**Background**

Robotics laboratories and pilot factories want to try a full-size bipedal humanoid robot in rooms, doorways and work cells laid out for people. They need one that their own engineers can open, repair and reprogram. The maker is a robot builder with a small machine shop. It has no money for moulds or dies, and it cannot cut gears.

**Goals**

- Walk on level indoor floors, and squat with the knees bent to 120 degrees.
- Have 29 driven body axes and two hands with six drives each.
- Hold 3 kg in each hand with the palm 550 mm from the shoulder, for as long as the task lasts.
- Run for 1.3 hours without a cable at a mean draw of 450 W, on 48 V.
- See both the way ahead and the work in front of the body.
- Stop on a button that a person behind the robot can reach, and also by radio. After a stop, the robot needs at least 2 seconds to lower itself before its motors lose power.

**Constraints**

- Mass: 65 kg, ready to run.
- It must pass a doorway 800 mm wide and 2.0 m high, with the forearms held forward.
- During tests it hangs from an overhead hoist, which must be able to carry its whole weight.
- Switching on and charging must not need a cover to come off.
- Volume: 50 robots a year.
- Parts and materials should cost no more than 60,000 euros a robot.

# The design

**What the legs must carry**

I start with the leg, because it sets the largest drives. My mass budget comes to 73 kg, with 19.3 kg in each leg. On one foot, the standing hip's roll axis holds the trunk and arms (34.4 kg at 167 mm) and the other leg (19.3 kg at 334 mm). That is 56 + 63 = about 120 N m, or 130 with 3 kg in each hand.

In a full squat each knee carries half of the 66 kg above the knees, with 3 kg in each hand: about 325 N. With the thighs level and the trunk still upright, that weight lies about 390 mm behind the knee and asks 127 N m. A trunk that leans forward for balance asks less. The foot must be able to press on its front edge, 175 mm ahead of the ankle: 79 kg x 9.81 x 0.175 = 136 N m.

The arm is milder. At full stretch the palm is 282 + 252 + 90 = 624 mm from the shoulder. The payload asks 18 N m there, the forearm and hand about 10, and the upper arm about 6. That makes 34 N m at the shoulder, and about 14 at the elbow.

**Twenty-one drives from one plan**

Complete bought actuators at every joint would save design work, but the cost aim speaks against them. I buy them only where they are small: forearm roll, neck, wrist and the complete hands. The other 21 joints get our own drives in four sizes on one plan:

- Leg, 90 N m rated and 280 peak: hip pitch, hip roll, knee.
- Yaw, 40 and 120: waist, hip yaw.
- Limb, 40 and 90: ankles, shoulder pitch and roll.
- Arm, 18 and 40: arm yaw, elbow.

Leg and yaw share one diameter, and so share bearings, end shield, board and cap. We cannot cut gears, so each drive takes a bought two-stage planetary set and a frameless motor. The leg drive's ratio is (1 + 91/24)(1 + 91/25) = 22.2.

The housing is a turned 7075 cup. Its output bearing stands 0.02 mm out of its seat, so the ring gear pinches it and then lands metal to metal. The output shaft runs back through the rotor as a cable tube. Each drive has an encoder on the rotor and one on the output, both read by its own driver board.

**Hips that leave room for cables**

With level pitch axes, the caps of the two hip drives would stand 28 mm apart, just where both leg cables come down from the waist. I slope the axes 25 degrees down and outward. The gap then opens to about 105 mm at the top and closes to 8 mm at the bottom. The price is that pure pitch also swings the leg sideways and twists it, which the controller must correct with roll and yaw.

The pelvis is a box: an 11 mm top plate, two sloping 8 mm hip mounts and two 4 mm cheeks, all 7075, doweled and screwed together at their edges.

**Keeping weight out of the shin and foot**

A drive on the knee axis would be simplest. But 2.7 kg at 430 mm from the hip is 0.50 kg m² to swing at every step; at 232 mm it is 0.15. So the drive sits high in the thigh, and a link 198 mm long makes a parallelogram with the shin.

The levers are 40 mm long and set so that the 135 degrees of travel lie evenly about the square position. At both ends the arm shrinks to 40 x cos 67.5° = 15.3 mm. The link then pulls 8.3 kN at the squat's 127 N m, and 18.3 kN if the drive gives its peak. On a 16 x 10 bush that is 52 and 114 MPa, against 140 allowed. The link's line lies 29 mm in front of the drive's output bearing, so 18.3 kN would tilt that bearing with about 530 N m. A bracket therefore carries the crank's far end in a needle bearing, and its feet serve as the knee's stops.

At the ankle, one limb drive for each axis would give 90 N m at peak, short of the 136. Two drives stacked in the shin work the heel through cranks and rods instead. Together they pitch the foot with 171 N m at peak; against each other they roll it. The ankle cross and all pins are steel. The cross runs on needle bearings, with PTFE washers at its ground faces.

**Trunk, arms and skin**

The torso is a cage of 4 mm front and back plates in 6061, tied by 8 mm cross plates. Shelf, deck and side plates close a box round the battery. The arm links are milled 7075. Two linear servos work the wrist through a rocker, which keeps the forearm slim.

The covers are complex shells. With no money for moulds and 50 robots a year, I print them in PA12 with 2.5 mm walls and paint them. They carry none of the limbs' loads.

One depth camera looks out of the visor, another from under the chest plate. The stop button stands on a pedestal through the back cover, in one loop with the radio receiver.

**Cables through turning joints**

Power and a CAN pair go from board to board, mostly through the hollow drives. Where a cable twists in the bore of one of our own drives, it is held on both links, so the plug feels no pull. In the bought servos of forearm roll and neck it has no such hold yet, so plugs there can feel the pull; a tie on each link must be added. At hip yaw the cable loops outside the leg instead, between two grommets. That loop is the widest point of the legs and can snag. A catch could pull the robot over, so before release a smooth guard that clears the hip's full travel must cover it. That need is missed: the model has no such guard. Still to be worked out are the room that the loop takes as the hip yaws 45 degrees each way, a hold on the hip's metal frame, and the way past the hand, whose thumb already swings close by the loop.

Each leg has a 25 A fuse, so the controller must share that current among its drives. They cannot all give rated torque at top speed together.

**Building and servicing**

Each drive is built on the bench from the rear of its cup. The pelvis takes the waist and hip pitch drives first. Then come hips, thighs, knees, ankles and feet, then cage, shoulders, head and arms. The battery goes in from behind, and most covers come last. To change the battery, four hatch screws, two battery screws and its plugs come off.

**Against the brief**

- Axes: met. One waist, twelve leg, fourteen arm and two neck axes make 29; each hand has six drives.
- Knee bend of 120 degrees: the range is met, 135; balance in the squat is to be tested. Its torque, up to 127 N m, can exceed the 90 rated, so I count on passing through the squat, not on resting in it. The buyer must still say whether that is enough.
- Walking: to be tested. One-leg standing asks 120 to 130 N m of hip roll, under half its peak but over its lasting rating. The robot cannot stay on one leg. If each leg stands half the time, the drive heats as at a steady 85 to 92 N m, against 90 rated. So the torque over a whole stride must be worked out first.
- 3 kg a hand at 550 mm: met at the arm joints even at 624 mm, with 34 of 40 N m at the shoulder and 14 of 18 at the elbow. The fingers' grip is to be tested.
- 1.3 hours at 450 W: 585 Wh from a 720 Wh pack, 81%; to be tested.
- Vision: two cameras are fitted; their view is to be tested.
- Stop: button and radio are there. A capacitor should hold the relay for about three seconds; to be tested.
- Mass of 65 kg: missed, at about 73 kg. The 21 drives weigh some 37 kg, and hip roll has no torque to give away. I see no cheap way to shed 8 kg. Before release, the buyer must accept that or the excess must come off. The model still has this excess.
- Doorway: met in height, at 1,754 of 2,000 mm; the width is to be tested. The robot is about 620 mm wide over the hip loops, with the upper arms straight down. That leaves 90 mm a side, which the loops' guards must share with the sway of its walk.
- Hoist: met, if a spreader bar keeps both straps upright beside the head, and the head stays facing forward. There are two lifting eyes, each rated 140 kg, and the four M4 screws of their bridge carry about 180 N each, against a proof load of 5.1 kN in class 8.8.
- Switching on and charging: met, through a well in the hatch.
- Cost: not costed, so the 60,000 euros are not shown; the parts list must be priced. Shared drive parts, stock bearings and printed covers serve it.

There are no brakes, and the 8 mm between the hip drives' caps leaves no room for them. So the robot sinks without power and could crush whoever pressed the button, and in mid-step it can topple. Near people it therefore stands and walks only on hoist straps, with too little slack to sink or fall onto anyone; off them, everyone keeps clear of its fall and stops it by radio. This hazard stays open: the buyer has yet to agree to work that way. Brakes at hips, knees and ankles, if room were made for them, could keep it from sinking but not from toppling in mid-step. Shoulder roll, elbow, forearm roll, wrist, ankle and neck have no metal end stops and rely on the controller. A fault in it could overrun them, so stops are still to be designed there. Ankle roll narrows near the ends of pitch, and the wrist keeps within a 38 degree cone when both its axes move.

design.py (build123d, millimetres) builds the pieces and their assembly, and ends with product, the parts list, where each made piece names the folder of its shop programs. Its other words: bodies: what moves as one, the first standing still; joins: how the copies of a body hold; joints: a tree, each at 0 in the pose drawn; loops: pins that close a linkage; couples: gears, screws, belts and cables; order: each copy with the way it comes from, and how far; show: about six seconds of the product at work; yearly: how many are made in a year; spec: the ratings, loads, sizes and flows of such a product; drives: what moves each axis; tools: tool points with their payload; balances: it walks, flies, swims or balances; harnesses: wires and cables with their ends, holds and runs, cut to length; tolerances: datums, sizes and fits that matter, by piece. Part 1 of 5:

FILE: design.py
"""Every link has its own frame: x outward on the left limbs, y to the back, z up the limb."""
import math
from bisect import bisect
from collections import defaultdict
from dataclasses import dataclass, replace
from functools import cache
from types import SimpleNamespace

from build123d import *


# ---------------------------------------------------------------- Skeleton, from the waist seam
HIP_X, HIP_Z, HIP_SLOPE = 167, -138, 25
THIGH, SHIN = 430, 375
ANKLE_DROP, ANKLE_HEIGHT = 20, 80  # roll axis and sole under the ankle pitch axis
SHOULDER_X, SHOULDER_Z = 213, 396
UPPER_ARM, FOREARM = 282, 252
NECK_Y, NOD_Y, NOD_Z = 12, -2, 544

WAIST_HEIGHT, TRUNK_LEAN = 975, 3
SHOULDER_PITCH, SHOULDER_ROLL, ARM_YAW, ELBOW_BEND, FOREARM_ROLL = (0, -5), (19, 21), (-12, -3), (21, 34), (10, 0)

# ---------------------------------------------------------------- Skins
# Rows: height, half width, front, back, fullness in front
WALL = 2.5
HEAD_ROWS = [(497, 24, -62, -10, 2.4, 2), (504, 37, -75, 30, 2.4, 2), (520, 52, -84, 58, 2.4, 2.2), (545, 66, -91, 78, 2.4, 2.3),
             (580, 76, -97, 96, 2.4, 2.3), (620, 81, -99, 106, 2.6, 2.3), (660, 82, -96, 104, 3, 2.3), (692, 74, -84, 93, 2.6, 2.3),
             (714, 56, -62, 72, 2.3, 2.2), (726, 33, -36, 46, 2.1, 2.1), (731, 7, -4, 14, 2, 2)]
COLLAR_ROWS = [(451, 53, -31, 58, 2.2, 2.2), (471, 53, -31, 58, 2.2, 2.2), (480, 45, -28, 53, 2.1, 2.1), (488, 38, -26, 50, 2, 2), (510, 37, -25, 49, 2, 2)]
TORSO_ROWS = [(0, 79, -80, 80, 2.6, 2.6), (20, 89, -92, 86, 2.7, 2.8), (70, 113, -108, 97, 2.6, 3.2), (130, 141, -117, 105, 2.5, 3.2),
              (150, 146, -119, 107, 2.5, 3.2), (210, 150, -125, 111, 2.8, 3.2), (280, 154, -132, 114, 3.2, 3.2), (330, 156, -134, 116, 3.2, 3.2),
              (370, 153, -128, 116, 3.1, 3.2), (410, 144, -112, 111, 3, 3.2), (440, 134, -88, 97, 3, 3.2), (459, 124, -60, 78, 3.2, 3.2),
              (468, 102, -42, 68, 3.2, 3.2), (472, 62, -27, 56, 3, 3)]
PELVIS_ROWS = [(-205, 130, -96, 90, 3.6, 3.6), (-130, 160, -100, 92, 3.2, 3.6), (-75, 168, -97, 91, 3.4, 3.8), (-40, 152, -91, 87, 3.8, 3.8),
               (-20, 116, -85, 83, 3, 3), (-3, 83, -80, 80, 2.3, 2.3)]
HIP_ROWS = [(-80, 72, -72, 72, 2.1, 2.1), (-45, 73, -73, 72, 2.4, 2.8), (0, 72, -71, 71, 2.8, 3.6), (25, 66, -67, 70, 3, 4),
            (45, 54, -61, 68, 3.2, 4), (60, 37, -53, 65, 3.2, 4), (68, 19, -42, 58, 3, 3.6), (70, 6, -28, 44, 3, 3)]
THIGH_ROWS = [(-488, 41, -16, -2, 5, 5), (-478, 43, -36, 16, 8, 6), (-457, 44, -53, 41, 9, 6), (-430, 44, -60, 50, 9, 6), (-405, 44, -62, 43, 8, 6),
              (-375, 45, -64, 27, 6, 6), (-335, 54, -68, 27, 4.4, 6), (-295, 72, -73, 46, 4, 5), (-255, 74, -76, 71, 4.4, 5), (-215, 74, -77, 75, 4.6, 5),
              (-182, 73, -74, 72, 4.4, 4.6), (-166, 69, -69, 68, 3.2, 3.2), (-157, 64, -64, 64, 2.2, 2.2), (-143, 63, -63, 63, 2, 2)]
SHIN_ROWS = [(-357, 37, -36, 30, 3.6, 4), (-320, 41, -42, 46, 3.8, 4.6), (-270, 49, -54, 55, 4.2, 6), (-228, 52.5, -59, 58, 4.7, 7),
             (-135, 53, -59, 56, 4.7, 7), (-80, 50, -56, 50, 4.2, 6), (-25, 45, -54, 44, 4.4, 5)]
FOOT_ROWS = [(-76, 24, -104, -48, 4, 4), (-70, 36, -114, -36, 4, 4), (-50, 44, -122, -28, 4, 4), (0, 46, -122, -28, 4, 4), (45, 46, -120, -30, 5, 5),
             (110, 47, -110, -42, 6, 6), (158, 47, -102, -50, 6, 6), (171, 43, -98, -54, 5, 5), (176, 33, -92, -61, 4, 4)]  # heel to toe, cut off at the sole
SHOULDER_ROWS = [(-117.5, 50, -50, 52, 2.1, 2.6), (-85, 52, -51, 55, 2.4, 3), (-45, 51, -49, 54, 2.8, 3.2), (-5, 48, -44, 48, 3, 3.2)]
UPPER_ARM_ROWS = [(-276, 36, -24, 38, 5, 5), (-246, 37.4, -25, 41, 5, 5), (-215, 39, -25, 44, 4.4, 4), (-200, 42, -31, 46, 3.4, 3.2),
                  (-180, 47, -45, 48, 2.6, 2.6), (-155, 49, -49, 50, 2.3, 2.3), (-125, 48, -48, 48, 2.1, 2.1)]
ELBOW_ROWS = [(-113, 52, -50, 50, 2.2, 2.2), (-96, 55, -50, 52, 2.4, 2.4), (-66, 55, -44, 51, 2.8, 2.8), (-35, 53, -36, 43, 4, 4),
              (0, 52, -38, 38, 5, 5), (20, 52, -32, 32, 5, 5), (33, 51, -19, 19, 5, 5), (37, 49, -7, 7, 5, 5)]
PALM_ROWS = [(-134, 46, -8, 16, 5, 5), (-114, 48, -22, 22, 4, 4), (-80, 46, -27, 26, 3.6, 3), (-52, 36, -28, 28, 2.6, 2.4),
             (-30, 28, -28, 28, 2, 2)]  # half breadth, palm side, back of the hand
PELVIS_SIDE, PELVIS_FLOOR, PELVIS_CREASE = 70, -197, -130  # side face from the hip centre; heights
SHOULDER_R, SHOULDER_FRONT, SHOULDER_BACK, SHOULDER_RING = 53, -54, 57, 98
SOCKET_R, SOCKET_X = 55, 141  # the boss on the chest that the shoulder turns in
ELBOW_R, ELBOW_HALF, ELBOW_DISC_R, ELBOW_DISC_X = 43, 38, 29, 53.5
CONE_TOP, CONE_END, CONE_TOP_R, CONE_END_R = -114, -242, 48, 34.5
KNEE_DISC_R, KNEE_DISC_X, KNEE_DISC_H, KNEE_SWEEP = 46, 45.5, 17, 63
PORT_R, PORT_X = 48, 74.6  # the round ports over the knee drive
EAR_R, EAR_X, EAR_Y, EAR_Z, EAR_TILT = 43, 81, 14, 612, 6
SHIELD_EDGE = [(0, 290), (55, 286), (108, 270), (146, 143), (175, 135)]  # x, z
SHIELD_GROOVES = [[(69, 276), (49, 236), (-49, 236), (-69, 276)], [(118, 96), (68, 171), (-68, 171), (-118, 96)]]
BREASTPLATE = [(0, 305), (60, 300), (111, 287), (138, 311), (147, 362), (122, 415), (78, 436), (0, 436)]
BREAST_BEAD = (3, 1)  # along the breastplate's lower edge: width, height
NECKLINE = [(29, 438), (55, 476)]
SHIN_INSERTS = [[(33, -36), (33, -92, 8), (20, -109, 8)], [(18, -200, 8), (30, -218, 8), (28, -346), (26, -360)]]
VISOR_EDGE = [(-130, 507), (-72, 507), (-52, 530, 30), (-36, 585, 60), (-34, 670, 60), (-8, 712, 40), (30, 745), (-130, 745)]  # y, z
CAMERA = (112, 25, 24)  # width, height, depth
CHEST_CAMERA, HEAD_CAMERA, CAMERA_SCREWS = (-107, 273), (-70, 645), 20  # back face y, height; half the screw spacing
THIGH_PANEL, KNEE_SLOTS = [(28, -452), (28, -282), (12, -264), (12, -220), (5, -213)], (33, -462)  # x, z
THIGH_SEAMS = [(52, -170), (61, -186), (63, -215), (61, -255), (55, -292), (45, -335), (39, -375), (39, -452)]  # x, z along the front edges
PELVIS_COLLAR = [(-64, -7), (0, -26), (64, -7)]  # x, z of the groove under the waist
HIP_SEAM = [(30, 52), (56, 0), (55, -62)]  # x, z of the arc round the hip's side panel
HIP_BAND, HIP_LUGS, HIP_BUMPER = (149, -68), (71, -73, 12, 14), (32, 40, 66)  # diameter, top; x, z, diameter, half length; x, y, z
SHOULDER_FACET, ELBOW_STRAP, TOE_BEAD = (16, -53, -56), (26, 56), (38, -170, -67, 7.5)  # half width, y, top; width, x; half length, y, z, radius
EYE_X = 104
LOOP_TOP, LOOP_BOTTOM = (73.6, -46), (72, -170)  # x, z where the hip cable loop leaves the covers
POST_D, POST_FLOOR, POST_HOLE, WELL_D, PILOT_D = 9.6, 3, 3.6, 6.4, 2.3  # screw posts of the covers, holes to ISO 273 coarse

# ---------------------------------------------------------------- Frames
PELVIS_HALF, PELVIS_PLATE, PELVIS_TOP = 62, 4, (-15, -4)
HIP_REACH, HIP_ROLL_Y, HIP_YAW_Z, BRACKET_T, BRACKET_HALF = 84, 31, -141, 12, 40  # the drives' front faces from the hip centre
HIP_RING, HIP_RAILS = 138, (49, 58, 28)  # the rails that stiffen the ring on the yaw drive: inside, outside, height
WAIST_LIMIT, HIP_PITCH_LIMIT, HIP_YAW_LIMIT, ARM_YAW_LIMIT, SHOULDER_PITCH_RANGE = 90, 90, 45, 90, (-170, 60)
HIP_ROLL_RANGE = (-20, 45)
STOP_R, ARM_STOP_R = 47, 38.5  # the stop pins from the axes of waist, hip pitch and hip roll, and of shoulder pitch and arm yaw
HIP_MOUNT_SCREWS, PELVIS_TOP_SCREWS = (-53, -41, -29, 29, 41, 53), (-27, -13, 13, 27)
HIP_MOUNT_DOWEL = 10  # along the edge, clear of the drive's dowel; it goes into the upper one of two holes
KNEE_DRIVE_X, KNEE_DRIVE_Z, THIGH_HALF, THIGH_BEAM, THIGH_TOP_T = -5, -232, 13, 22, 10
KNEE_LEVER, KNEE_LEVER_ANGLE, LEVER_EYE, SHIN_EYE, CRANK_R, CRANK_GRIP = 40, 112.5, 15, 13, 35, 3.5
FORK = (14, 21, 31.5, 37.5)  # the faces of the link's forks on crank and shin, inward from the middle of the leg
LINK_T, LINK_HALF, LINK_PIN_D, LINK_PIN_TIP, LINK_BUSH_D = 10, 9, 16, 14, 18  # the link pulls with 8.3 kN in a full squat: 52 MPa on its bushes
KNEE_BEARING, CRANK_BEARING = (25, 52, 37), (25, 42, 17)  # bore, outside, width: a double-row tapered unit, and ISO 1206 NA4905
KNEE_EYE, KNEE_SHOULDER, KNEE_PIN_HEAD, SHIN_HALF = 32, 1.5, 30, 33
KEEPER = (12, 1, 2)  # the washer that keeps a link pin or a knee bearing in its bore: diameter, thickness, overlap
STEADY_SCREWS, STEADY_DOWEL = [(7, 52), (33, 41)], (20, 57)  # in each foot of the crank's bearing bracket, from the drive's axis
ANKLE_DRIVE_Y, ANKLE_DRIVE_Z = 11, (-135, -230)
ANKLE_CRANK, ANKLE_ROD_Y, HEEL = 35, 38, (28, 34, 4)  # HEEL: the lower rod ends from the pitch axis
ANKLE_GAIN = (1.9, 1.5)  # pitch and roll torque over that of one drive, with both at work and the sole about level
CROSS_HALF, ANKLE_PIN_D, NEEDLE = (12, 16), 10, (10, 14, 10)  # NEEDLE: HK1010
THRUST_WASHER, END_FLOAT = (10, 20, 1.5), 0.2  # ISO 6525, one at each face of the cross: 27 MPa under the rods' hardest push
ANKLE_FORKS = [half + THRUST_WASHER[2] + END_FLOAT / 2 for half in CROSS_HALF]  # half gaps of the shin's cheeks and of the foot's lugs
ANKLE_CHEEK = (ANKLE_FORKS[0], 21)
ROD_BALL, ANKLE_CRANK_T, ANKLE_EYE = (16, 8, 12), 8, 10  # ROD_BALL: diameter, bore, width
STUD_D, STUD_HEAD, STUD_PROUD, STUD_THREAD = 12, (14, 1.5), 1, 5  # the ankle crank's stud: shank, head, shoulder over the boss, end beyond the ball
FOOT_LUGS, FOOT_RIB, SOLE_T, FOOT_T = (-26.5, HEEL[1] + 10), 11, 5, 7  # FOOT_RIB: half its width
ROD_END_REACH, ROD_END_GAP = 36, 22  # from the ball to the end of the shank, and to the rod's tip
HEEL_PIN_D, HEEL_THREAD, HEEL_BALL_W, HEEL_BOSS = 12, 10, 20, 10
CAGE_HALF, CAGE_PLATE, DECK_T = 67, 4, 8
WAIST_Z, SHELF_Z, DECK_Z, BRIDGE_Z, SHOULDER_DRIVE_X = 5, 92, 258, 443, 116
BASE_SCREWS, SHELF_SCREWS, DECK_SCREWS, SHOULDER_PLATE_SCREWS, BRIDGE_SCREWS = (-27, -18, -9, 9, 18, 27), (-60, 60), (-70, 70), (305, 340, 375), (-16, 16)
BATTERY, BATTERY_EARS, BATTERY_SOCKET_X = (140, 150, 150), (78, 175), -50
BATTERY_STEP, BATTERY_PANEL = (5, 48), (16, 145)  # x and depth of the step with the main socket; x and z of the power button and the charging socket
SIDE_X, SIDE_SCREWS, BRACE_SCREWS = 74, (106, 148, 200, 244), (44, 58)
RECEIVER, RECEIVER_SCREWS = (44, 32, 14), [(27, 250), (-27, 250)]
TIE_MOUNT_H, CAMERA_PORT = 3.5, 43
COMPUTER, COMPUTER_Z, COMPUTER_EARS = (104, 84, 34), 338, 58
POWER_BOARD, POWER_BOARD_SCREWS, SPACER_H = (180, 116), [(0, -52), (84, -52), (84, 52), (0, 41)], 6  # the middle screws steady the relay and the fuses
POWER_BOARD_Z, LEG_SOCKET = DECK_Z + DECK_T + SPACER_H, (72, -12)
FAN, FAN_Z, FAN_SCREWS = (40, 10), 322, 16
SHOULDER_ROLL_Y, YOKE_T, YOKE_GRIP, YOKE_GAP, ARM_YAW_Z = 19, 13, 14, 56, -118
SPINE, SPINE_HALF, SPINE_RIBS = (38, 47), 32, (22, 30.5)  # SPINE_RIBS: x and y of their inner edges
UPPER_ARM_HALF, ELBOW_DRIVE_X, ELBOW_CHEEK, FOREARM_DRIVE_Z, FLANGE_T = 26.5, 24, (39, 47.5), -103, 7
ARM_WEB_T, ARM_NECK, ARM_FLANGES = 8, 16, (8, 4.5)  # the upper arm is a channel; ARM_FLANGES: x of their edges, thickness
WRIST_TOP, WRIST_LEVER = (15, 24, -131), (15, 15.5, -2)  # ball centres of the wrist servos, from the elbow and from the wrist
WRIST_BALLS = ((10, 4, 8), (6, 3, 3.9))  # in the case's eye and in the rod's: diameter, bore, width
WRIST_CUBE, HAND_SPIGOT = 12, (38, -20, -30)
PITCH_BUSH, FLEX_BUSH, ROCKER_BUSH = (6, 8, 4), (4, 5.5, 4), (8, 10, 10)  # ISO 3547: bore, outside, length
FINGER_Y, KNUCKLE, PHALANX, FINGER_LEVER, FINGER_BEND = (-34.5, -11.5, 11.5, 34.5), (2, -128), 62, 6, 16
THUMB_ROOT, THUMB_PIVOT = (-20, -27), (-16, -50)

# ---------------------------------------------------------------- Fits and screws
HEAVY_PRESS, PRESS, SEAT = 0.04, 0.03, 0.02  # interference on diameter: knee bearings; bushes and link pins; dowels, ankle pins and needle cups
RING_FIT = 0.01  # that of the drives' bearing rings, as k5 and N6 give it; shoulders and collars hold them along the axis
SLIP, BOND = 0.03, 0.06  # play on diameter: pilots, bond lines
RUNNING = 0.02  # a pressed ISO 3547 bush closes to so much over its size, and its f7 shaft is so much under
LEAD_IN, NIP = 0.5, 0.02  # NIP: an output bearing stands so far out of its seats; the screws pinch its rings and then draw the reducer home, metal to metal
OVERRUN, KNEE_OVERRUN, STOP_PIN_D = 3, 1, 6  # degrees from the controller's limit to an end stop
PITCH = {2.5: 0.45, 3: 0.5, 4: 0.7, 5: 0.8, 6: 1.0, 8: 1.25, 10: 1.5}
CLEARANCE = {2.5: 2.9, 3: 3.4, 4: 4.5, 5: 5.5, 6: 6.6, 8: 9.0}
COUNTERBORE = {3: 6.5, 4: 8.0, 5: 9.5, 6: 11.0}
BALL_BEARINGS = {"6802": (15, 24, 5), "6804": (20, 32, 7)}  # ISO 15: bore, outside, width
BOARD_T, BUS = 1.6, ("+48V", "GND", "CANH", "CANL")  # BUS: the pins of every drive's sockets
BRANCHES = {"LEFT_LEG": "J2", "RIGHT_LEG": "J3", "WAIST": "J4", "LEFT_ARM": "J5", "RIGHT_ARM": "J6", "HEAD": "J7"}  # fused sockets of the power board
LEG_CAN, SPUR = {"LEFT_LEG": "J14", "RIGHT_LEG": "J15"}, ("SPUR_48V", *BUS[1:])  # the legs' CAN sockets there; the pins of a large driver's fused socket
MOTION_PINS = ["+12V", *(f"{name}_CANH" for name in BRANCHES), "STOP_SENSE", "GND", *(f"{name}_CANL" for name in BRANCHES)]


# ---------------------------------------------------------------- Drives: four sizes on one plan
@dataclass(frozen=True)
class Drive:
    """The housing's front face is z = 0, the output points to +z, and the wires leave toward +y."""
    name: str
    family: str  # sizes of one diameter share bearings, end shield, board and cap
    winding: str  # names the motor and its hub
    drum: float
    plate: float  # thickness of the link that it is screwed to
    mount: tuple  # screws into the ring gear: count, circle, thread, length
    flange: tuple  # screws into the hub of the planet carrier: count, circle, thread, length
    roller: tuple  # crossed-roller bearing: bore, outside, width
    seal: tuple  # stock lip seal of the slim G series: shaft, outside, width
    pilot: float  # the nose that holds the seal and centres the drive in its link
    gear: float  # length of the reducer
    motor: float  # length of the stator
    air_gap: float
    bore: float  # cable way
    rotor_bearing: str
    plug: tuple  # kind, offset of each socket from the middle, width of the notch in the cap
    suns: tuple  # pitch diameters of the sun gears of the two stages, which run in one ring
    rated: float
    peak: float
    grams: tuple  # stator, rotor, ring gear, carrier, sun, roller bearing
    grip: float = 5  # of a link under sunk screw heads
    shaft: str = ""  # names a longer output shaft, for a thicker link
    spread: tuple = ()  # degrees of the output screws to each side of the dowel, where an even circle would put some under the link's web

    mesh_d = property(lambda d: d.mount[1] - 2 * d.mount[2] - 1)  # pitch diameter of the ring gear
    ratio = property(lambda d: round(math.prod(1 + d.mesh_d / sun for sun in d.suns), 1))
    face = property(lambda d: d.plate + 1)  # the output face
    teeth = property(lambda d: d.gear - CHEEK - FIRST_STAGE - FIRST_CARRIER - 1)  # width of the output stage: under 360 MPa at the roots at peak torque
    hub = property(lambda d: d.roller[0] + 3)  # the collars that clamp the bearing's inner ring
    spigot = property(lambda d: d.bore + 6)
    pipe = property(lambda d: d.bore + 3)
    ring_d = property(lambda d: d.drum - 7)
    stator_d = property(lambda d: d.drum - 6)
    shield_d = property(lambda d: d.drum - 5)
    board_d = property(lambda d: d.drum - 5.6)
    rim_circle = property(lambda d: d.drum - 12)  # cap screws and phase pins
    wall_z = property(lambda d: BEARING_Z - d.roller[2])
    gear_z = property(lambda d: d.wall_z - d.gear)
    motor_z = property(lambda d: d.gear_z - 1 - d.motor)
    board_z = property(lambda d: d.motor_z - 7)
    end_z = property(lambda d: d.motor_z - 9)
    cap_z = property(lambda d: d.board_z - BOARD_T - CAP_H)


BEARING_Z, SEAL_Z, SPIGOT_H, CAP_H, CAP_LID = -4, -1, 2, 4.5, 1.5  # the front of the output bearing, and the back of the seal
CHEEK = 3  # of the ring gear and of the carrier, behind the bearing; the output screws end before the planets begin
FIRST_STAGE, FIRST_CARRIER, ROTOR_STUB = 6, 2, 5  # lengths in the reducer
SHIELD_SCREWS, CAP_SCREWS, PHASE_PINS = (45, 135, 255), (20, 160, 215, 325), (70, 90, 110)  # degrees round the rim
PHASE_PIN_D, DOGS = {"Large": 2, "Medium": 1.4, "Small": 1.4}, (5, 3)  # DOGS: width and depth of the slots in the rotor hub that drive the sun gear
HOUSING_DOWELS = {"Large": (6, 24, 7), "Medium": (4, 20, 4), "Small": (3, 16, 3.5)}  # one clocks ring gear, housing and link: diameter, length, free end
OUTPUT_DOWEL = (4, 3)  # it clocks carrier, shaft and link, and so keeps the joint's zero: its ends in the carrier and in the link
STATOR_KEY = (2, 4, 285)  # a dowel through the wall into the stator's keyway: diameter, length, degrees round the rim
OUTPUT_TRACK = (-3, -5.3, -8)  # the output's encoder ring, from the motor's back: its shoulder, the face that the chip reads, the end of its hub
ROTOR_DRUM, ROTOR_LIP = 1.5, 1  # wall of the drum that carries the magnet ring, and the shoulder at its end
HEAT_PADS = {"Large": (-24, 24, 32, 44), "Medium": (-18, 18, 21, 30)}  # under the transistors, from the board to the end shield
# All plugs latch, and have crimp contacts that go into the housing after the cable has passed a bore
HEAVY_PLUG, CAN_PLUG, POWER_PLUG, SLIM_PLUG = "Mega-Fit 1x2", "JST GH 2", "Mini-Fit 1x4", "Nano-Fit 1x4"
CONTACT_AMPS = {HEAVY_PLUG: 26, POWER_PLUG: 12}  # single-row Mega-Fit on AWG12, and Mini-Fit Plus HCS on AWG16
HEAVY_SOCKET_Y = -43.5  # its pins on the board
SLIM_PEGS = (3.75, -16.5)  # the pegs of a Nano-Fit socket: half their spacing, y on the board
LEG = Drive("Leg drive", "Large", "Large", 120, 8, (8, 102, 5, 25), (8, 56, 6, 25), (70, 86, 8), (70, 78, 5), 83, 22, 21, 92, 13, "6804", (HEAVY_PLUG, 17.5, 67), (24, 25), 90, 280,
            (620, 230, 390, 575, 10, 100))
YAW = replace(LEG, name="Yaw drive", winding="Yaw", flange=(6, *LEG.flange[1:]), spread=(50, 90, 130), gear=17, motor=18, suns=(24, 39), rated=40, peak=120,
              grams=(530, 200, 300, 472, 10, 100))
LIMB = Drive("Limb drive", "Medium", "Medium", 90, 6, (6, 75, 4, 20), (6, 38, 4, 20), (50, 66, 8), (50, 58, 4), 63, 17, 16, 68, 8, "6802", (POWER_PLUG, 10.5, 45), (19, 19), 40, 90,
             (250, 115, 138, 238, 8, 80), grip=4)
ARM = Drive("Arm drive", "Small", "Small", 74, 6, (6, 60, 3, 20), (6, 30, 4, 25), (40, 51, 5), (40, 47, 4), 50, 17, 14, 54, 8, "6802", (SLIM_PLUG, 7.5, 32), (19, 15), 18, 40,
            (140, 75, 84, 131, 8, 25), grip=4, spread=(27, 62, 162))
HIP = replace(LEG, shaft="Hip drive", plate=14, grip=6, mount=(*LEG.mount[:3], 30), flange=(*LEG.flange[:3], 35))
SHOULDER = replace(LIMB, shaft="Shoulder drive", plate=10, mount=(*LIMB.mount[:3], 25), flange=(*LIMB.flange[:3], 25))
DRIVES = (LEG, HIP, YAW, LIMB, SHOULDER, ARM)
SERVO = SimpleNamespace(drum=57, length=44, plate=6, face=7, grip=4, pilot=40, hub=36, spigot=16, bore=10, sockets=17, spread=(),
                        mount=(6, 49, 3, 8), flange=(6, 27, 3, 12), rated=5, peak=14)  # bought, for forearm roll and neck
RIBS, RIB_CIRCLE, RIB_D = 12, 125, 8  # the ribs round the yaw drive; every second one is tapped M4 from behind


# ================================================================ Modelling helpers
CUT, KEEP = Mode.SUBTRACT, Mode.INTERSECT
FAR = 800
X, Y, Z = Vector(1, 0, 0), Vector(0, 1, 0), Vector(0, 0, 1)
SIDES = (1, -1)


def across(axis, at):
    """The sketch plane square to an axis: x shows (y, z), y shows (x, z), z shows (x, y)."""
    return {"x": Plane.YZ.offset(at), "y": Plane.XZ.offset(-at), "z": Plane.XY.offset(at)}[axis]


def outline(*corners):
    """A polygon sketch; a third number rounds that corner."""
    if sum(a[0] * b[1] - a[1] * b[0] for a, b in zip(corners, corners[1:] + corners[:1])) < 0:
        corners = corners[::-1]
    bends = []
    for before, corner, after in zip(corners[-1:] + corners[:-1], corners, corners[1:] + corners[:1]):
        tip = Vector(corner[:2])
        if len(corner) == 2:
            bends.append([tip])
            continue
        back, on = (Vector(before[:2]) - tip).normalized(), (Vector(after[:2]) - tip).normalized()
        half = math.radians(back.get_angle(on)) / 2
        reach = corner[2] / math.tan(half)
        bends.append([tip + back * reach, tip + (back + on).normalized() * corner[2] * (1 / math.sin(half) - 1), tip + on * reach])
    with BuildSketch(mode=Mode.PRIVATE) as sketch:
        with BuildLine():
            for bend, following in zip(bends, bends[1:] + bends[:1]):
                if len(bend) == 3:
                    ThreePointArc(*bend)
                if (following[0] - bend[-1]).length > 1e-6:
                    Line(bend[-1], following[0])
        make_face()
    return sketch.sketch


def lobed(radius, angles, circle, lobe, blend):
    """A disc with a round lobe at each angle, blended into its rim. Lobes on a smaller circle than the disc's are cut out of it."""
    centre = circle / 2
    reach = radius + math.copysign(blend, centre - radius)
    spread = math.degrees(math.acos((reach ** 2 + centre ** 2 - (lobe + blend) ** 2) / (2 * reach * centre)))
    with BuildSketch(mode=Mode.PRIVATE) as sketch:
        with BuildLine():
            for angle, following in zip(angles, [*angles[1:], angles[0] + 360]):
                middle, flanks = Vector(polar(centre, angle)), []
                for turn in (angle - spread, angle + spread):
                    pivot, rim = Vector(polar(reach, turn)), Vector(polar(radius, turn))
                    flanks.append(middle + (pivot - middle).normalized() * lobe)
                    ThreePointArc(rim, pivot + (rim + flanks[-1] - pivot * 2).normalized() * blend, flanks[-1])
                ThreePointArc(flanks[0], polar(centre + math.copysign(lobe, centre - radius), angle), flanks[1])
                ThreePointArc(*(polar(radius, turn) for turn in (angle + spread, (angle + following) / 2, following - spread)))
        make_face()
    return sketch.sketch


def both_sides(*corners):
    """The corners of a symmetric outline, from those of its right half."""
    return [*corners, *((-c[0], *c[1:]) for c in reversed(corners) if c[0])]


def oblong(u0, u1, v0, v1, radius=0):
    return outline(*((u, v, radius) if radius else (u, v) for u, v in ((u0, v0), (u1, v0), (u1, v1), (u0, v1))))


def discs(diameter, *centres):
    with BuildSketch(mode=Mode.PRIVATE) as sketch:
        with Locations(*(centres or [(0, 0)])):
            Circle(diameter / 2)
    return sketch.sketch


def stroke(width, *points):
    """A round-ended band along a polyline."""
    with BuildSketch(mode=Mode.PRIVATE) as sketch:
        for a, b in zip(points, points[1:]):
            with Locations(((a[0] + b[0]) / 2, (a[1] + b[1]) / 2)):
                SlotCenterToCenter(math.dist(a, b), width, rotation=math.degrees(math.atan2(b[1] - a[1], b[0] - a[0])))
    return sketch.sketch


def arc_stroke(width, *points):
    """A round-ended band along the arc through three points."""
    with BuildSketch(mode=Mode.PRIVATE) as sketch:
        SlotArc(Edge.make_three_point_arc(*points), width)
    return sketch.sketch


def pad(sketch, axis, start, end, mode=Mode.ADD):
    """Extrudes a sketch along an axis, from start to end."""
    way = {"x": (1, 0, 0), "y": (0, 1, 0), "z": (0, 0, 1)}[axis]
    return extrude(across(axis, min(start, end)) * sketch, abs(end - start), dir=way, mode=mode)


def spin(corners, place=Location(), mode=Mode.ADD):
    """Revolves a profile of (radius, height) about the z axis of a place."""
    plane = Plane(place)
    return revolve(place * (Plane.XZ * outline(*corners)), Axis(plane.origin, plane.z_dir), mode=mode)


def tube(bore, outside, z0, z1, place=Location(), mode=Mode.ADD):
    return spin([(bore / 2, z0), (outside / 2, z0), (outside / 2, z1), (bore / 2, z1)], place, mode)


def facing(origin, z, y=None):
    """A place whose z axis, and y axis if given, point the stated ways."""
    return Plane(origin, z_dir=z).location if y is None else Plane(origin, Vector(y).cross(Vector(z)), z).location


def polar(radius, degrees):
    return radius * math.cos(math.radians(degrees)), radius * math.sin(math.radians(degrees))


def circle_of(count, diameter, start=None):
    """A bolt circle that is symmetric about y and leaves the y axis free."""
    start = 90 + 180 / count if start is None else start
    return [Pos(*polar(diameter / 2, start + 360 * k / count)) for k in range(count)]


def flowing(rows, count):
    """Rows at even steps, on curves through the given ones that never overshoot them."""
    steps = [math.hypot(b[0] - a[0], max(abs(v - u) for u, v in zip(a[1:4], b[1:4]))) for a, b in zip(rows, rows[1:])]
    rates = [[(v - u) / h for u, v in zip(a, b)] for a, b, h in zip(rows, rows[1:], steps)]
    slopes = [rates[0], *([2 * p * q / (p + q) if p * q > 0 else 0 for p, q in zip(a, b)] for a, b in zip(rates, rates[1:])), rates[-1]]
    out = []
    for i in range(count):
        s, k = i * sum(steps) / (count - 1), 0
        while k < len(steps) - 1 and s > steps[k]:
            s, k = s - steps[k], k + 1
        t, h = s / steps[k], steps[k]
        out.append([(1 + 2 * t) * (1 - t) ** 2 * a + t * (1 - t) ** 2 * h * p + t * t * (3 - 2 * t) * b + t * t * (t - 1) * h * q
                    for a, b, p, q in zip(rows[k], rows[k + 1], slopes[k], slopes[k + 1])])
    return out


def section(z, half, front, back, full_front, full_back, count=28):
    points = []
    for k in range(count):
        c, s = polar(1, 360 * (k + 3.5) / count)
        full = full_back if s > 0 else full_front
        reach = (abs(c) ** full + abs(s) ** full) ** (-1 / full)
        points.append(Vector(half * reach * c, (front + back) / 2 + (back - front) / 2 * reach * s, z))
    return Wire([Edge.make_spline(points, periodic=True, parameters=list(range(count + 1)))])


def lofted(rows, inset=0.0, shut=(False, False), count=24):
    """A smooth solid through rows. With an inset, the room inside that wall: it runs past the ends that are not shut."""
    stations = flowing(rows, count)
    if inset:
        fine = flowing(rows, 600)
        heights = [r[0] for r in fine]
        low, high = heights[0], heights[-1]
        start, end = low + (inset if shut[0] else -0.5), high - (inset if shut[1] else -0.5)

        def size(z, column):
            z = min(max(z, low), high)
            k = min(bisect(heights, z), len(fine) - 1)
            a, b = fine[k - 1], fine[k]
            return a[column] + (b[column] - a[column]) * (z - a[0]) / (b[0] - a[0])

        ball = [polar(inset, angle) for angle in range(-90, 91, 5)]
        levels = [start + (r[0] - low) * (end - start) / (high - low) for r in stations]
        stations = [(z, *(way * min(way * size(z + up, column) - out for out, up in ball) for column, way in ((1, 1), (2, -1), (3, 1))),
                     size(z, 4), size(z, 5)) for z in levels]
    return Solid.make_loft([section(*r) for r in stations])


def mirrored(piece):
    with BuildPart() as part:
        add(piece.mirror(Plane.YZ))
    return part.part


def hole(places, diameter, depth, head=0.0, sunk=0.0):
    """Holes that go down from each place, with a counterbore if head is given."""
    profile = [(0, 0), (head / 2, 0), (head / 2, -sunk), (diameter / 2, -sunk)] if head else [(0, 0), (diameter / 2, 0)]
    sink(places, [*profile, (diameter / 2, -depth), (0, -depth)])


def screw_holes(places, thread, depth, sunk=0.0):
    hole(places, CLEARANCE[thread], depth, COUNTERBORE[thread] if sunk else 0, sunk)


def tapped(places, thread, depth):
    """Blind threads, with three pitches of core hole and the drill's point under them."""
    core, floor = (thread - PITCH[thread]) / 2, -depth - 3 * PITCH[thread]
    sink(places, [(0, 0), (thread / 2, 0), (thread / 2, -depth), (core, -depth), (core, floor), (0, floor - 0.6 * core)])


def sink(places, profile):
    with BuildPart(mode=Mode.PRIVATE) as cutter:
        spin(profile)
    with Locations(*places):
        add(cutter.part, mode=CUT)


def bolts(pattern, place=Location()):
    return [place * at for at in circle_of(*pattern[:2])]


def output_bolts(d, place):
    uneven = [place * Pos(*polar(d.flange[1] / 2, 90 + side * angle)) for side in SIDES for angle in d.spread]
    return uneven or bolts(d.flange, place)


def toward(way, points):
    """Places on a face that looks along way."""
    return [facing(point, way) for point in points]


def housing_seat(d, place, over=0, turned=False):
    """Cuts the register, the dowel hole and the sunk screw holes for a drive's housing at place.
    over: the link is so much thicker than d.plate. turned: it also serves turned round, and has the dowel hole twice."""
    top = d.plate + over
    tube(0, d.pilot, 0, top, place, CUT)
    screw_holes(bolts(d.mount, place * Pos(0, 0, top)), d.mount[2], top, d.mount[2] + over)
    if d is not SERVO:
        hole([place * Pos(0, way * d.mount[1] / 2, top) for way in SIDES[:1 + turned]], HOUSING_DOWELS[d.family][0] + SEAT, top)


def output_seat(d, place, thickness, grip):
    """Cuts the register, the dowel hole and the screw holes in a link that lies on the output of the drive at place; the heads bear at grip."""
    tube(0, d.spigot, d.face, d.face + thickness, place, CUT)
    screw_holes(output_bolts(d, place * Pos(0, 0, d.face + thickness)), d.flange[2], thickness, thickness - grip)
    if d is not SERVO:
        hole([place * Pos(0, d.flange[1] / 2, d.face) * FLIP], d.flange[2] + SEAT, min(thickness, 13))


def stop_angle(limit, radius):
    """How far round a circle the middle of an end stop lies from the pin that meets it."""
    return limit + OVERRUN + 2 * math.degrees(math.asin(STOP_PIN_D / 2 / radius))


def plain_ring(bore, outside, z0, z1):
    with BuildPart() as part:
        tube(bore, outside, z0, z1)
    return part.part


FLIP = Rot(0, 180, 0)


# ================================================================ Skins: the outer bodies, or with an inset the rooms inside them
HIP_AXIS = Vector(math.cos(math.radians(HIP_SLOPE)), 0, -math.sin(math.radians(HIP_SLOPE)))


def on_hip_axis(back, up=0):
    """(x, z) of a point that lies back from the hip centre along the pitch axis, and up square to it."""
    return HIP_X - back * HIP_AXIS.X - up * HIP_AXIS.Z, HIP_Z - back * HIP_AXIS.Z + up * HIP_AXIS.X


@cache
def head_skin(inset=0.0):
    return lofted(HEAD_ROWS, inset, (True, True))


@cache
def torso_skin(inset=0.0):
    return lofted(TORSO_ROWS, inset, (False, True), count=32)


@cache
def pelvis_skin(inset=0.0):
    side = PELVIS_SIDE - inset
    with BuildPart() as part:
        add(lofted(PELVIS_ROWS, inset))
        pad(outline(*both_sides(on_hip_axis(side, -130), on_hip_axis(side, 150))), "y", -FAR, FAR, KEEP)
        pad(outline(*both_sides((62 - inset, PELVIS_FLOOR + inset, 8 - inset), (110 - inset, PELVIS_CREASE + 32), (110, 10))), "x", -FAR, FAR, KEEP)
    return part.part


@cache
def hip_skin(inset=0.0):
    return lofted(HIP_ROWS, inset, (False, True), count=20)


@cache
def thigh_skin(inset=0.0):
    return lofted(THIGH_ROWS, inset, (True, False), count=36)


@cache
def shin_skin(inset=0.0):
    return lofted(SHIN_ROWS, inset, count=16)


@cache
def foot_skin(inset=0.0):
    with BuildPart() as part:
        add(Rot(90, 0, 0) * lofted(FOOT_ROWS, inset, (True, True), count=32))
    return part.part


@cache
def shoulder_skin(inset=0.0):
    radius, edge = SHOULDER_R - inset, 15 - inset
    with BuildPart() as part:
        spin([(0, SHOULDER_FRONT + inset), (radius, SHOULDER_FRONT + inset, edge), (radius, SHOULDER_BACK - inset, edge - 5), (0, SHOULDER_BACK - inset)],
             facing((0, 0, 0), (0, 1, 0), (1, 0, 0)))
        add(lofted(SHOULDER_ROWS, inset, count=10))
    return part.part


@cache
def upper_arm_skin(inset=0.0):
    radius, half = ELBOW_R - inset, ELBOW_HALF - inset
    with BuildPart() as part:
        spin([(0, -half), (radius, -half, 4 - inset), (radius, half, 4 - inset), (0, half)], facing((0, 0, -UPPER_ARM), (1, 0, 0), (0, 1, 0.2)))
        add(lofted(UPPER_ARM_ROWS, inset, count=16))
    return part.part


@cache
def elbow_skin(inset=0.0):
    return lofted(ELBOW_ROWS, inset, (False, True), count=20)


# ================================================================ Drives
def shield_screws(d, radius):
    return [facing((*polar(radius, a), d.motor_z - 4.6), (*polar(1, a), 0)) for a in SHIELD_SCREWS]


def cap_screws(d):
    return [Pos(*polar(d.rim_circle / 2, a)) for a in CAP_SCREWS]


def phase_pins(d):
    return [Pos(*polar(d.rim_circle / 2, a)) for a in PHASE_PINS]


def cap_mount(d, which):
    return Pos(which * d.plug[1], d.pipe / 2 + 12, d.cap_z) * FLIP


def dowel_slot(diameter, circle):
    """The dowel only clocks the piece; a bore centres it."""
    return stroke(diameter + SEAT, *((0, (circle + way) / 2) for way in SIDES))


def stator_key(d):
    return facing((*polar(d.drum / 2, STATOR_KEY[2]), d.motor_z + 3), (*polar(1, STATOR_KEY[2]), 0))


def rib_screws():
    return circle_of(RIBS // 2, RIB_CIRCLE, 90)


def rotor_seats(d):
    """Heights of the two rotor bearings' rear faces."""
    return d.motor_z, d.motor_z + BALL_BEARINGS[d.rotor_bearing][2]


def drive_housing(d):
    r, pilot, seat, wall = d.drum / 2, (d.pilot - SLIP) / 2, (d.roller[1] - RING_FIT) / 2, d.wall_z + NIP
    seal, nose = d.seal[1] / 2, SEAL_Z + d.seal[2] + 1
    with BuildPart() as part:
        if d is YAW:
            pad(lobed(r, range(0, 360, 360 // RIBS), RIB_CIRCLE, RIB_D / 2, 6.5), "z", d.end_z, 0)
        else:
            spin([(0, 0), (r - LEAD_IN, 0), (r, -LEAD_IN), (r, d.end_z), (0, d.end_z)])
        spin([(0, 0), (pilot, 0), (pilot, nose - 0.4), (pilot - 0.4, nose), (0, nose)])
        spin([(0, nose), (seal - 2, nose), (seal - 2, nose - 1), (seal, nose - 1), (seal, BEARING_Z + 1.5), (seal + LEAD_IN, BEARING_Z), (seat, BEARING_Z),
              (seat, wall + LEAD_IN), (seat + LEAD_IN, wall), (d.ring_d / 2, wall),
              (d.ring_d / 2, d.gear_z - 1), (d.stator_d / 2, d.gear_z - 1), (d.stator_d / 2, d.motor_z - 1), (d.shield_d / 2, d.motor_z - 1),
              (d.shield_d / 2, d.end_z + LEAD_IN), (d.shield_d / 2 + LEAD_IN, d.end_z), (0, d.end_z)], mode=CUT)
        screw_holes(bolts(d.mount), d.mount[2], -wall)
        hole([Pos(0, d.mount[1] / 2)], HOUSING_DOWELS[d.family][0] - SEAT, -wall)
        hole([stator_key(d)], STATOR_KEY[0] - SEAT, STATOR_KEY[1])
        sink(shield_screws(d, r), [(0, 8), (3.4, 8), (3.4, 0), (1.7, -1.7), (1.7, -3), (0, -3)])
        if d is YAW:
            tapped([Pos(0, 0, d.end_z) * at * FLIP for at in rib_screws()], 4, 11)
    return part.part


def drive_output_shaft(d):
    """From the front: spigot, flange with the seal's track, collar, pilot in the carrier, cable pipe, and the shouldered seat of the encoder ring."""
    way, spigot, track, pipe, pilot = d.bore / 2, (d.spigot - SLIP) / 2, d.seal[0] / 2, d.pipe / 2, (d.pipe + 1 + RING_FIT) / 2
    collar, shoulder, end = SEAL_Z - 0.5, d.motor_z + OUTPUT_TRACK[0], d.board_z - BOARD_T
    with BuildPart() as part:
        spin([(way, d.face), (way + 1.5, d.face + SPIGOT_H), (spigot - 0.4, d.face + SPIGOT_H), (spigot, d.face + SPIGOT_H - 0.4), (spigot, d.face),
              (track - LEAD_IN, d.face), (track, d.face - 1.5), (track, collar), (d.hub / 2, collar), (d.hub / 2, BEARING_Z),
              (pilot, BEARING_Z), (pilot, d.wall_z - CHEEK + 1), (pipe, d.wall_z - CHEEK), (pipe, shoulder),
              (pipe - 0.5, shoulder), (pipe - 0.5, end + 0.5), (pipe - 0.7, end), (way + 0.3, end), (way, end + 1)])
        screw_holes(output_bolts(d, Pos(0, 0, d.face)), d.flange[2], d.face - BEARING_Z)
        hole([Pos(0, d.flange[1] / 2, d.face)], d.flange[2] - SEAT, d.face - BEARING_Z)
    return part.part


def drive_rotor_hub(d):
    journal, _, width = BALL_BEARINGS[d.rotor_bearing]
    r, way, rim = (journal + RING_FIT) / 2, d.pipe / 2 + 0.5, (d.air_gap - 8 - BOND) / 2
    web, shoulder, stub = d.gear_z - 1, rotor_seats(d)[1] + width, (journal - SLIP) / 2
    tip = web + ROTOR_STUB
    with BuildPart() as part:
        spin([(way, tip), (stub - 0.4, tip), (stub, tip - 0.4), (stub, web), (rim - 0.4, web), (rim, web - 0.4),
              (rim, d.motor_z + ROTOR_LIP), (rim + ROTOR_LIP, d.motor_z + ROTOR_LIP), (rim + ROTOR_LIP, d.motor_z), (rim - ROTOR_DRUM, d.motor_z), (rim - ROTOR_DRUM, web - 2.5),
              (r + 1.3, web - 2.5), (r + 1.3, shoulder), (r, shoulder), (r, d.motor_z - 2.1), (r - 0.4, d.motor_z - 2.5), (way, d.motor_z - 2.5)])
        pad(oblong(-DOGS[0] / 2, DOGS[0] / 2, -journal, journal), "z", tip - DOGS[1], tip, CUT)
    return part.part


def track_radius(d):
    """Outer radius of the rotor's encoder ring; the output's ring nests inside it."""
    return BALL_BEARINGS[d.rotor_bearing][1] / 2 + 6


def drive_end_shield(d):
    _, outside, width = BALL_BEARINGS[d.rotor_bearing]
    r, seat, z = d.shield_d / 2 - SLIP, (outside + SLIP) / 2, d.motor_z
    nose, dish = rotor_seats(d)[1] + width, track_radius(d) + 1
    with BuildPart() as part:
        spin([(seat + 0.3, z), (seat, z + 0.3), (seat, nose), (seat - 1.2, nose), (seat - 1.2, nose + 1),
              (seat + 2.5, nose + 1), (seat + 2.5, z + 2), (dish + 2, z + 2), (dish + 2, z - 1), (r, z - 1),
              (r, d.board_z), (r - 7, d.board_z), (r - 7, z - 3), (dish, z - 3), (dish, z)])
        hole([Pos(0, 0, z - 1) * at for at in cap_screws(d)], 2.5, 6)
        hole([Pos(0, 0, z - 1) * at for at in phase_pins(d)], 4, 6)
        tapped(shield_screws(d, r + 0.1), 3, 6.5)
    return part.part


def driver_board(d):
    with BuildPart() as part:
        tube(d.pipe + 2, d.board_d, 0, BOARD_T)
        hole([Pos(0, 0, BOARD_T) * at for at in cap_screws(d)], 2.7, BOARD_T)
        hole([Pos(0, 0, BOARD_T) * at for at in phase_pins(d)], PHASE_PIN_D[d.family] + 0.2, BOARD_T)
        if d.plug[0] == SLIM_PLUG:
            hole([Pos(side * d.plug[1] + way * SLIM_PEGS[0], SLIM_PEGS[1], BOARD_T) for side in SIDES for way in SIDES], 1.7, BOARD_T)
    return part.part


def drive_cap(d):
    r, notch = d.board_d / 2, d.plug[2] / 2
    with BuildPart() as part:
        tube(0, d.board_d, 0, CAP_H)
        pad(lobed(r - 1.5, CAP_SCREWS, d.rim_circle, 2.8, 3.5), "z", 0, CAP_H - CAP_LID, CUT)
        pad(oblong(-notch, notch, -r - 10, d.pipe / 2 + 5, 8), "z", 0, CAP_H, CUT)
        screw_holes([Pos(0, 0, CAP_H) * at for at in cap_screws(d)], 2.5, CAP_H)
    return part.part


def stator(d):
    with BuildPart() as part:
        tube(d.air_gap + 1, d.stator_d - BOND, d.motor_z, d.gear_z - 1)
        wide, long, angle = STATOR_KEY
        pad(Rot(0, 0, angle) * oblong(d.drum / 2 - long - 0.2, d.drum, -(wide + BOND) / 2, (wide + BOND) / 2), "z", d.motor_z, d.gear_z, CUT)
        for at in phase_pins(d):
            tube(0, PHASE_PIN_D[d.family], d.board_z - BOARD_T - 1, d.motor_z, at)
    return part.part


def magnet_ring(d):
    with BuildPart() as part:
        tube(d.air_gap - 8, d.air_gap, d.motor_z, d.gear_z - 1)
        tube(0, d.air_gap - 8 + 2.4 * ROTOR_LIP, d.motor_z, d.motor_z + ROTOR_LIP, mode=CUT)
    return part.part


def ring_gear(d):
    """Its cheek backs the bearing's outer ring."""
    lip, mesh, rim = d.roller[1] / 2 - 1.5, d.mesh_d / 2, (d.ring_d - BOND) / 2
    with BuildPart() as part:
        spin([(lip, d.wall_z), (rim, d.wall_z), (rim, d.gear_z), (mesh, d.gear_z), (mesh, d.wall_z - CHEEK, 1), (lip, d.wall_z - CHEEK)])
        hole(bolts(d.mount, Pos(0, 0, d.wall_z)), d.mount[2], d.gear)
        pad(dowel_slot(HOUSING_DOWELS[d.family][0], d.mount[1]), "z", d.wall_z - 6, d.wall_z, CUT)
    return part.part


def carrier_threads(d):
    """Places, thread and depth."""
    return output_bolts(d, Pos(0, 0, BEARING_Z - NIP)), d.flange[2], d.roller[2] + CHEEK


def planet_carrier(d):
    """Its hub fills the output bearing and takes the output screws."""
    # The planets of both stages, the first carrier and the second sun lie within this outline, behind the cheek
    way, seat, rim, sun, top = (d.pipe + 1) / 2, (d.roller[0] + RING_FIT) / 2, d.mesh_d / 2 - 0.5, d.suns[0] / 2 + 0.5, BEARING_Z - NIP
    planets, pocket = d.wall_z - CHEEK - 0.5, d.gear_z + FIRST_STAGE
    with BuildPart() as part:
        spin([(way, top - LEAD_IN), (way + LEAD_IN, top), (seat - LEAD_IN, top), (seat, top - LEAD_IN), (seat, d.wall_z), (d.hub / 2, d.wall_z), (d.hub / 2, planets),
              (rim, planets), (rim, d.gear_z), (sun, d.gear_z), (sun, pocket), (way, pocket)])
        hole(*carrier_threads(d))
        pad(dowel_slot(d.flange[2], d.flange[1]), "z", top - OUTPUT_DOWEL[0] - 1, top, CUT)
    return part.part


def sun_gear(d):
    journal, dog, floor = BALL_BEARINGS[d.rotor_bearing][0], DOGS[0] / 2 - SLIP, d.gear_z + ROTOR_STUB - 0.5
    with BuildPart() as part:
        tube(0, d.suns[0], d.gear_z - 1, floor + 1)
        tube(0, journal, d.gear_z - 1, floor, mode=CUT)
        pad(oblong(-dog, dog, -journal / 2 - 1, journal / 2 + 1), "z", floor - DOGS[1], floor)
        tube(0, d.pipe + 1, d.gear_z - 1, d.wall_z, mode=CUT)
    return part.part


def heat_pad(d):
    """As squeezed by the board."""
    with BuildPart() as part:
        pad(oblong(*HEAT_PADS[d.family]), "z", d.board_z, d.motor_z - 3)
    return part.part


def rotor_encoder_ring(d):
    r, track, z = (BALL_BEARINGS[d.rotor_bearing][0] + BOND) / 2, track_radius(d), d.motor_z
    with BuildPart() as part:
        spin([(r, z), (r + 1.3, z), (r + 1.3, z - 0.8), (track, z - 0.8), (track, z - 5.3), (track - 4, z - 5.3), (track - 4, z - 2.3), (r, z - 2.3)])
    return part.part


def output_encoder_ring(d):
    """It is bonded against the pipe's shoulder, 0.5 clear of the rotor and 0.7 over its chip."""
    r, hub, track = (d.pipe - 1 + SLIP) / 2, d.pipe / 2 + 0.5, track_radius(d) - 5
    seat, face, end = (d.motor_z + z for z in OUTPUT_TRACK)
    with BuildPart() as part:
        spin([(r, seat), (track, seat), (track, face), (hub, face), (hub, end), (r, end)])
    return part.part


def ball_bearing_ring(size, outer):
    bore, outside, width = BALL_BEARINGS[size]
    race = 0.32 * (outside - bore)
    return plain_ring(bore + race + 0.4, outside, 0, width) if outer else plain_ring(bore, bore + race, 0, width)

def screw(standard, thread, length):
    r = thread / 2
    head = {"ISO4762": {2.5: 4.5, 3: 5.5, 4: 7, 5: 8.5, 6: 10}.get(thread), "ISO7380": {6: 10.5, 8: 14}.get(thread, 1.9 * thread), "ISO10642": 2.24 * thread, "TAPPING": 5.5}[standard] / 2
    top = {"ISO4762": thread, "ISO7380": 0.55 * thread, "ISO10642": 0, "TAPPING": 2.4}[standard]
    crown = {"ISO4762": [(r, 0), (head, 0), (head, top)], "ISO10642": [(r, r - head), (head, 0)]}.get(standard, [(r, 0), (head, 0), (head, 0.25 * top), (0.55 * head, top)])
    with BuildPart() as part:
        spin([(0, -length), (r, -length), *crown, (0, top)])
        with BuildSketch(Plane.XY.offset(top)):
            RegularPolygon(0.36 * thread, 6)
        extrude(amount=-0.4 * thread, mode=CUT)
    return part.part


def make_leg_drive_housing(): return drive_housing(LEG)
def make_leg_drive_output_shaft(): return drive_output_shaft(LEG)
def make_hip_drive_output_shaft(): return drive_output_shaft(HIP)
def make_yaw_drive_housing(): return drive_housing(YAW)
def make_yaw_drive_output_shaft(): return drive_output_shaft(YAW)
def make_limb_drive_housing(): return drive_housing(LIMB)
def make_limb_drive_output_shaft(): return drive_output_shaft(LIMB)
def make_shoulder_drive_output_shaft(): return drive_output_shaft(SHOULDER)
def make_arm_drive_housing(): return drive_housing(ARM)
def make_arm_drive_output_shaft(): return drive_output_shaft(ARM)
def make_large_rotor_hub(): return drive_rotor_hub(LEG)
def make_yaw_rotor_hub(): return drive_rotor_hub(YAW)
def make_large_end_shield(): return drive_end_shield(LEG)
def make_large_driver_board(): return driver_board(LEG)
def make_large_drive_cap(): return drive_cap(LEG)
def make_medium_rotor_hub(): return drive_rotor_hub(LIMB)
def make_medium_end_shield(): return drive_end_shield(LIMB)
def make_medium_driver_board(): return driver_board(LIMB)
def make_medium_drive_cap(): return drive_cap(LIMB)
def make_small_rotor_hub(): return drive_rotor_hub(ARM)
def make_small_end_shield(): return drive_end_shield(ARM)
def make_small_driver_board(): return driver_board(ARM)
def make_small_drive_cap(): return drive_cap(ARM)


# ================================================================ Where the drives sit, each in the frame of the link that holds it
WAIST_SEAT = facing((0, 0, WAIST_Z), -Z, X)
HIP_PITCH_SEAT = facing(-HIP_AXIS * HIP_REACH, HIP_AXIS, Y)
HIP_ROLL_SEAT = facing((0, HIP_ROLL_Y, 0), Y, X)
HIP_YAW_SEAT = facing((0, 0, HIP_YAW_Z), -Z, X)
THIGH_SEAT = HIP_YAW_SEAT * Rot(0, 0, 90)  # the output's dowel lies over the thigh's web, and its screws to both sides
KNEE_SEAT = facing((KNEE_DRIVE_X, 0, KNEE_DRIVE_Z), -X, -Y)
ANKLE_SEATS = [facing((0, ANKLE_DRIVE_Y, z), Y, X) for z in ANKLE_DRIVE_Z]
SHOULDER_PITCH_SEAT = facing((SHOULDER_DRIVE_X - SHOULDER_X, 0, 0), X, Y)
SHOULDER_ROLL_SEAT = facing((0, SHOULDER_ROLL_Y, 0), Y, -Z)
ARM_YAW_SEAT = facing((0, 0, ARM_YAW_Z), -Z, -Y)
UPPER_ARM_SEAT = facing(ARM_YAW_SEAT.position, -Z, -X)  # the output's dowel lies at the channel's open side, and its screws clear of the flanges
ELBOW_SEAT = facing((ELBOW_DRIVE_X, 0, 0), X, Z)
FOREARM_SEAT = facing((0, 0, FOREARM_DRIVE_Z), -Z, Y)
NECK_SEAT = facing((0, NECK_Y, BRIDGE_Z + DECK_T - SERVO.plate), Z, X)
NOD_SEAT = facing((SERVO.length / 2, 0, 0), X, Z)
STOP_PIN = Pos(0, -STOP_R, LEG.plate)  # from the seats of waist and hip pitch
HIP_ROLL_STOP = polar(STOP_R, -HIP_SLOPE - sum(HIP_ROLL_RANGE) / 2)  # x, z; the pin goes into the outer one of two holes


def edge_places(half, height, spots, side):
    """Screw places in the edge of a cross plate."""
    return toward(Y * side, [(x, side * half, height) for x in spots])


# ================================================================ Pelvis and legs
def pelvis_screws():
    """(x, z) of the screws through a pelvis cheek."""
    return [(x, sum(PELVIS_TOP) / 2) for x in PELVIS_TOP_SCREWS] + both_sides(*(on_hip_axis(HIP_REACH - LEG.plate / 2, up) for up in HIP_MOUNT_SCREWS))


def pelvis_dowels():
    return [(0, sum(PELVIS_TOP) / 2), *both_sides(on_hip_axis(HIP_REACH - LEG.plate / 2, HIP_MOUNT_DOWEL))]


PELVIS_POSTS, PELVIS_TIES = both_sides((52, -128)), both_sides((36, -26), (35, -180))


def make_pelvis_top_plate():
    with BuildPart() as part:
        pad(oblong(-38, 38, -PELVIS_HALF, PELVIS_HALF, 3), "z", *PELVIS_TOP)
        output_seat(YAW, WAIST_SEAT, PELVIS_TOP[1] - PELVIS_TOP[0], YAW.grip)
        track = arc_stroke(STOP_PIN_D + 1, *(polar(STOP_R, 180 + way * (WAIST_LIMIT + OVERRUN)) for way in (-1, 0, 1)))  # of the waist's stop pin
        pad(track, "z", PELVIS_TOP[1] - 3.5, PELVIS_TOP[1], CUT)
        for side in SIDES:
            tapped(edge_places(PELVIS_HALF, sum(PELVIS_TOP) / 2, PELVIS_TOP_SCREWS, side), 4, 10)
            hole(edge_places(PELVIS_HALF, sum(PELVIS_TOP) / 2, [0], side), 4 - SEAT, 9)
    return part.part


def make_hip_mount():
    with BuildPart() as part:
        pad(oblong(-LEG.drum / 2, LEG.drum / 2, -PELVIS_HALF, PELVIS_HALF, 3), "z", 0, LEG.plate)
        housing_seat(LEG, Location())
        hole([STOP_PIN], STOP_PIN_D - SEAT, LEG.plate)
        for side in SIDES:
            tapped(edge_places(PELVIS_HALF, LEG.plate / 2, HIP_MOUNT_SCREWS, side), 4, 10)
            hole(edge_places(PELVIS_HALF, LEG.plate / 2, (-HIP_MOUNT_DOWEL, HIP_MOUNT_DOWEL), side), 4 - SEAT, 9)
    return part.part


def on_plate(points, height):
    return [Pos(u, v, height) for u, v in points]


def make_pelvis_cheek():
    edge = HIP_REACH - LEG.plate - 0.4
    with BuildPart() as part:
        pad(outline(*both_sides((33, PELVIS_TOP[1], 3), (60, -26, 10), (*on_hip_axis(edge, 58), 3), (*on_hip_axis(edge, -58), 3), (30, -146, 10))), "z", 0, PELVIS_PLATE)
        pad(outline(*both_sides((24, -42, 8), (18, -82, 8))), "z", 0, PELVIS_PLATE, CUT)
        for side in SIDES:
            pad(outline((side * 42, -44, 6), (side * 98, -58, 6), (side * 72, -116, 6), (side * 36, -100, 6)), "z", 0, PELVIS_PLATE, CUT)
        hole(on_plate(both_sides(PELVIS_TIES[0]), PELVIS_PLATE), POST_D + 1.4, PELVIS_PLATE)
        screw_holes(on_plate(pelvis_screws(), PELVIS_PLATE), 4, PELVIS_PLATE)
        hole(on_plate(pelvis_dowels(), PELVIS_PLATE), 4 + SEAT, PELVIS_PLATE)
        hole(on_plate(PELVIS_POSTS, PELVIS_PLATE), 3, PELVIS_PLATE)
    return part.part


def make_hip_pitch_bracket():
    half, root = BRACKET_HALF, HIP_ROLL_Y + HIP.face
    reach, ear = STOP_R + 2, polar(STOP_R, HIP_PITCH_LIMIT + OVERRUN - 90)[1] + STOP_PIN_D / 2  # the ears that meet the stop pin
    flank = STOP_R - half
    swing = (HIP_ROLL_RANGE[1] - HIP_ROLL_RANGE[0]) / 2 + OVERRUN - math.degrees((flank - STOP_PIN_D / 2) / STOP_R)
    track = arc_stroke(2 * flank, *(polar(STOP_R, 90 + way * swing) for way in (-1, 0, 1)))  # of the roll joint's stop pin
    with BuildPart() as part:
        pad(outline(*both_sides((half, -half, half), (half, ear, 3.2), (reach, ear, 1), (reach, ear + 8, 6), (half, ear + 22, 12), (half, root + BRACKET_T))), "z", LEG.face, LEG.face + BRACKET_T)
        pad(outline(*both_sides((half, LEG.face), (half, HIP_REACH + half + 4, half / 2))), "y", root, root + BRACKET_T)
        pad(Pos(0, HIP_REACH) * track, "y", root, root + BRACKET_T, CUT)
        output_seat(LEG, Location(), BRACKET_T, LEG.grip)
        output_seat(HIP, facing((0, HIP_ROLL_Y, HIP_REACH), Y, Z), BRACKET_T, HIP.grip)
        pad(oblong(-4, 4, -half - 1, 0), "z", LEG.face + 3, LEG.face + BRACKET_T, CUT)  # cable groove
    return part.part


HIP_POSTS, HIP_TIES = toward(Y, [(x, HIP_ROLL_Y + HIP.plate, -64) for x in (-16, 16)]), both_sides((65, -63))


def hip_roll_stop(side):
    return facing((side * HIP_ROLL_STOP[0], HIP_ROLL_Y + HIP.plate, HIP_ROLL_STOP[1]), Y)


def make_hip_roll_bracket():
    r, back, foot, (inside, outside, high) = HIP.drum / 2, HIP_ROLL_Y + HIP.plate, HIP_YAW_Z - YAW.end_z, HIP_RAILS
    with BuildPart() as part:
        pad(outline(*both_sides((outside, foot), (outside, -40, 60), (r, -22, 60), (r, r, r))), "y", HIP_ROLL_Y, back)
        pad(outline(*both_sides((outside, foot), (outside, foot + high), (inside, foot + high), (inside, foot + BRACKET_T, 10.5))), "y", -r, HIP_ROLL_Y)
        tube(HIP_RING, 2 * HIP_RING, foot, foot + 40, mode=CUT)
        tube(0, HIP_RING, foot, foot + BRACKET_T)
        tube(0, YAW.shield_d + 1, foot, foot + 6, mode=CUT)
        pad(outline(*both_sides((28, -46, 7), (inside - 0.5, -26, 7), (inside - 0.5, 26.5, 7))), "z", foot, foot + high, CUT)  # over the yaw drive's plugs
        housing_seat(HIP, HIP_ROLL_SEAT, turned=True)
        hole([hip_roll_stop(side) for side in SIDES], STOP_PIN_D - SEAT, HIP.plate)
        screw_holes([HIP_YAW_SEAT * Pos(0, 0, YAW.end_z) * at for at in rib_screws()], 4, BRACKET_T)
        tapped(HIP_POSTS, 3, 7)
    return part.part


THIGH_TOP = HIP_YAW_Z - YAW.face
THIGH_TIES = both_sides((48, -153), (44, -314))
THIGH_TOP_HALF = (36, 48)
KNEE_FACES = (KNEE_SHOULDER - THIGH_HALF, KNEE_SHOULDER - THIGH_HALF + KNEE_BEARING[2])  # x of the bearing's ends


def thigh_posts(side=1):
    return toward(Y * side, [(0, side * THIGH_TOP_HALF[1], THIGH_TOP - THIGH_TOP_T / 2), (0, side * THIGH_BEAM, -352)])
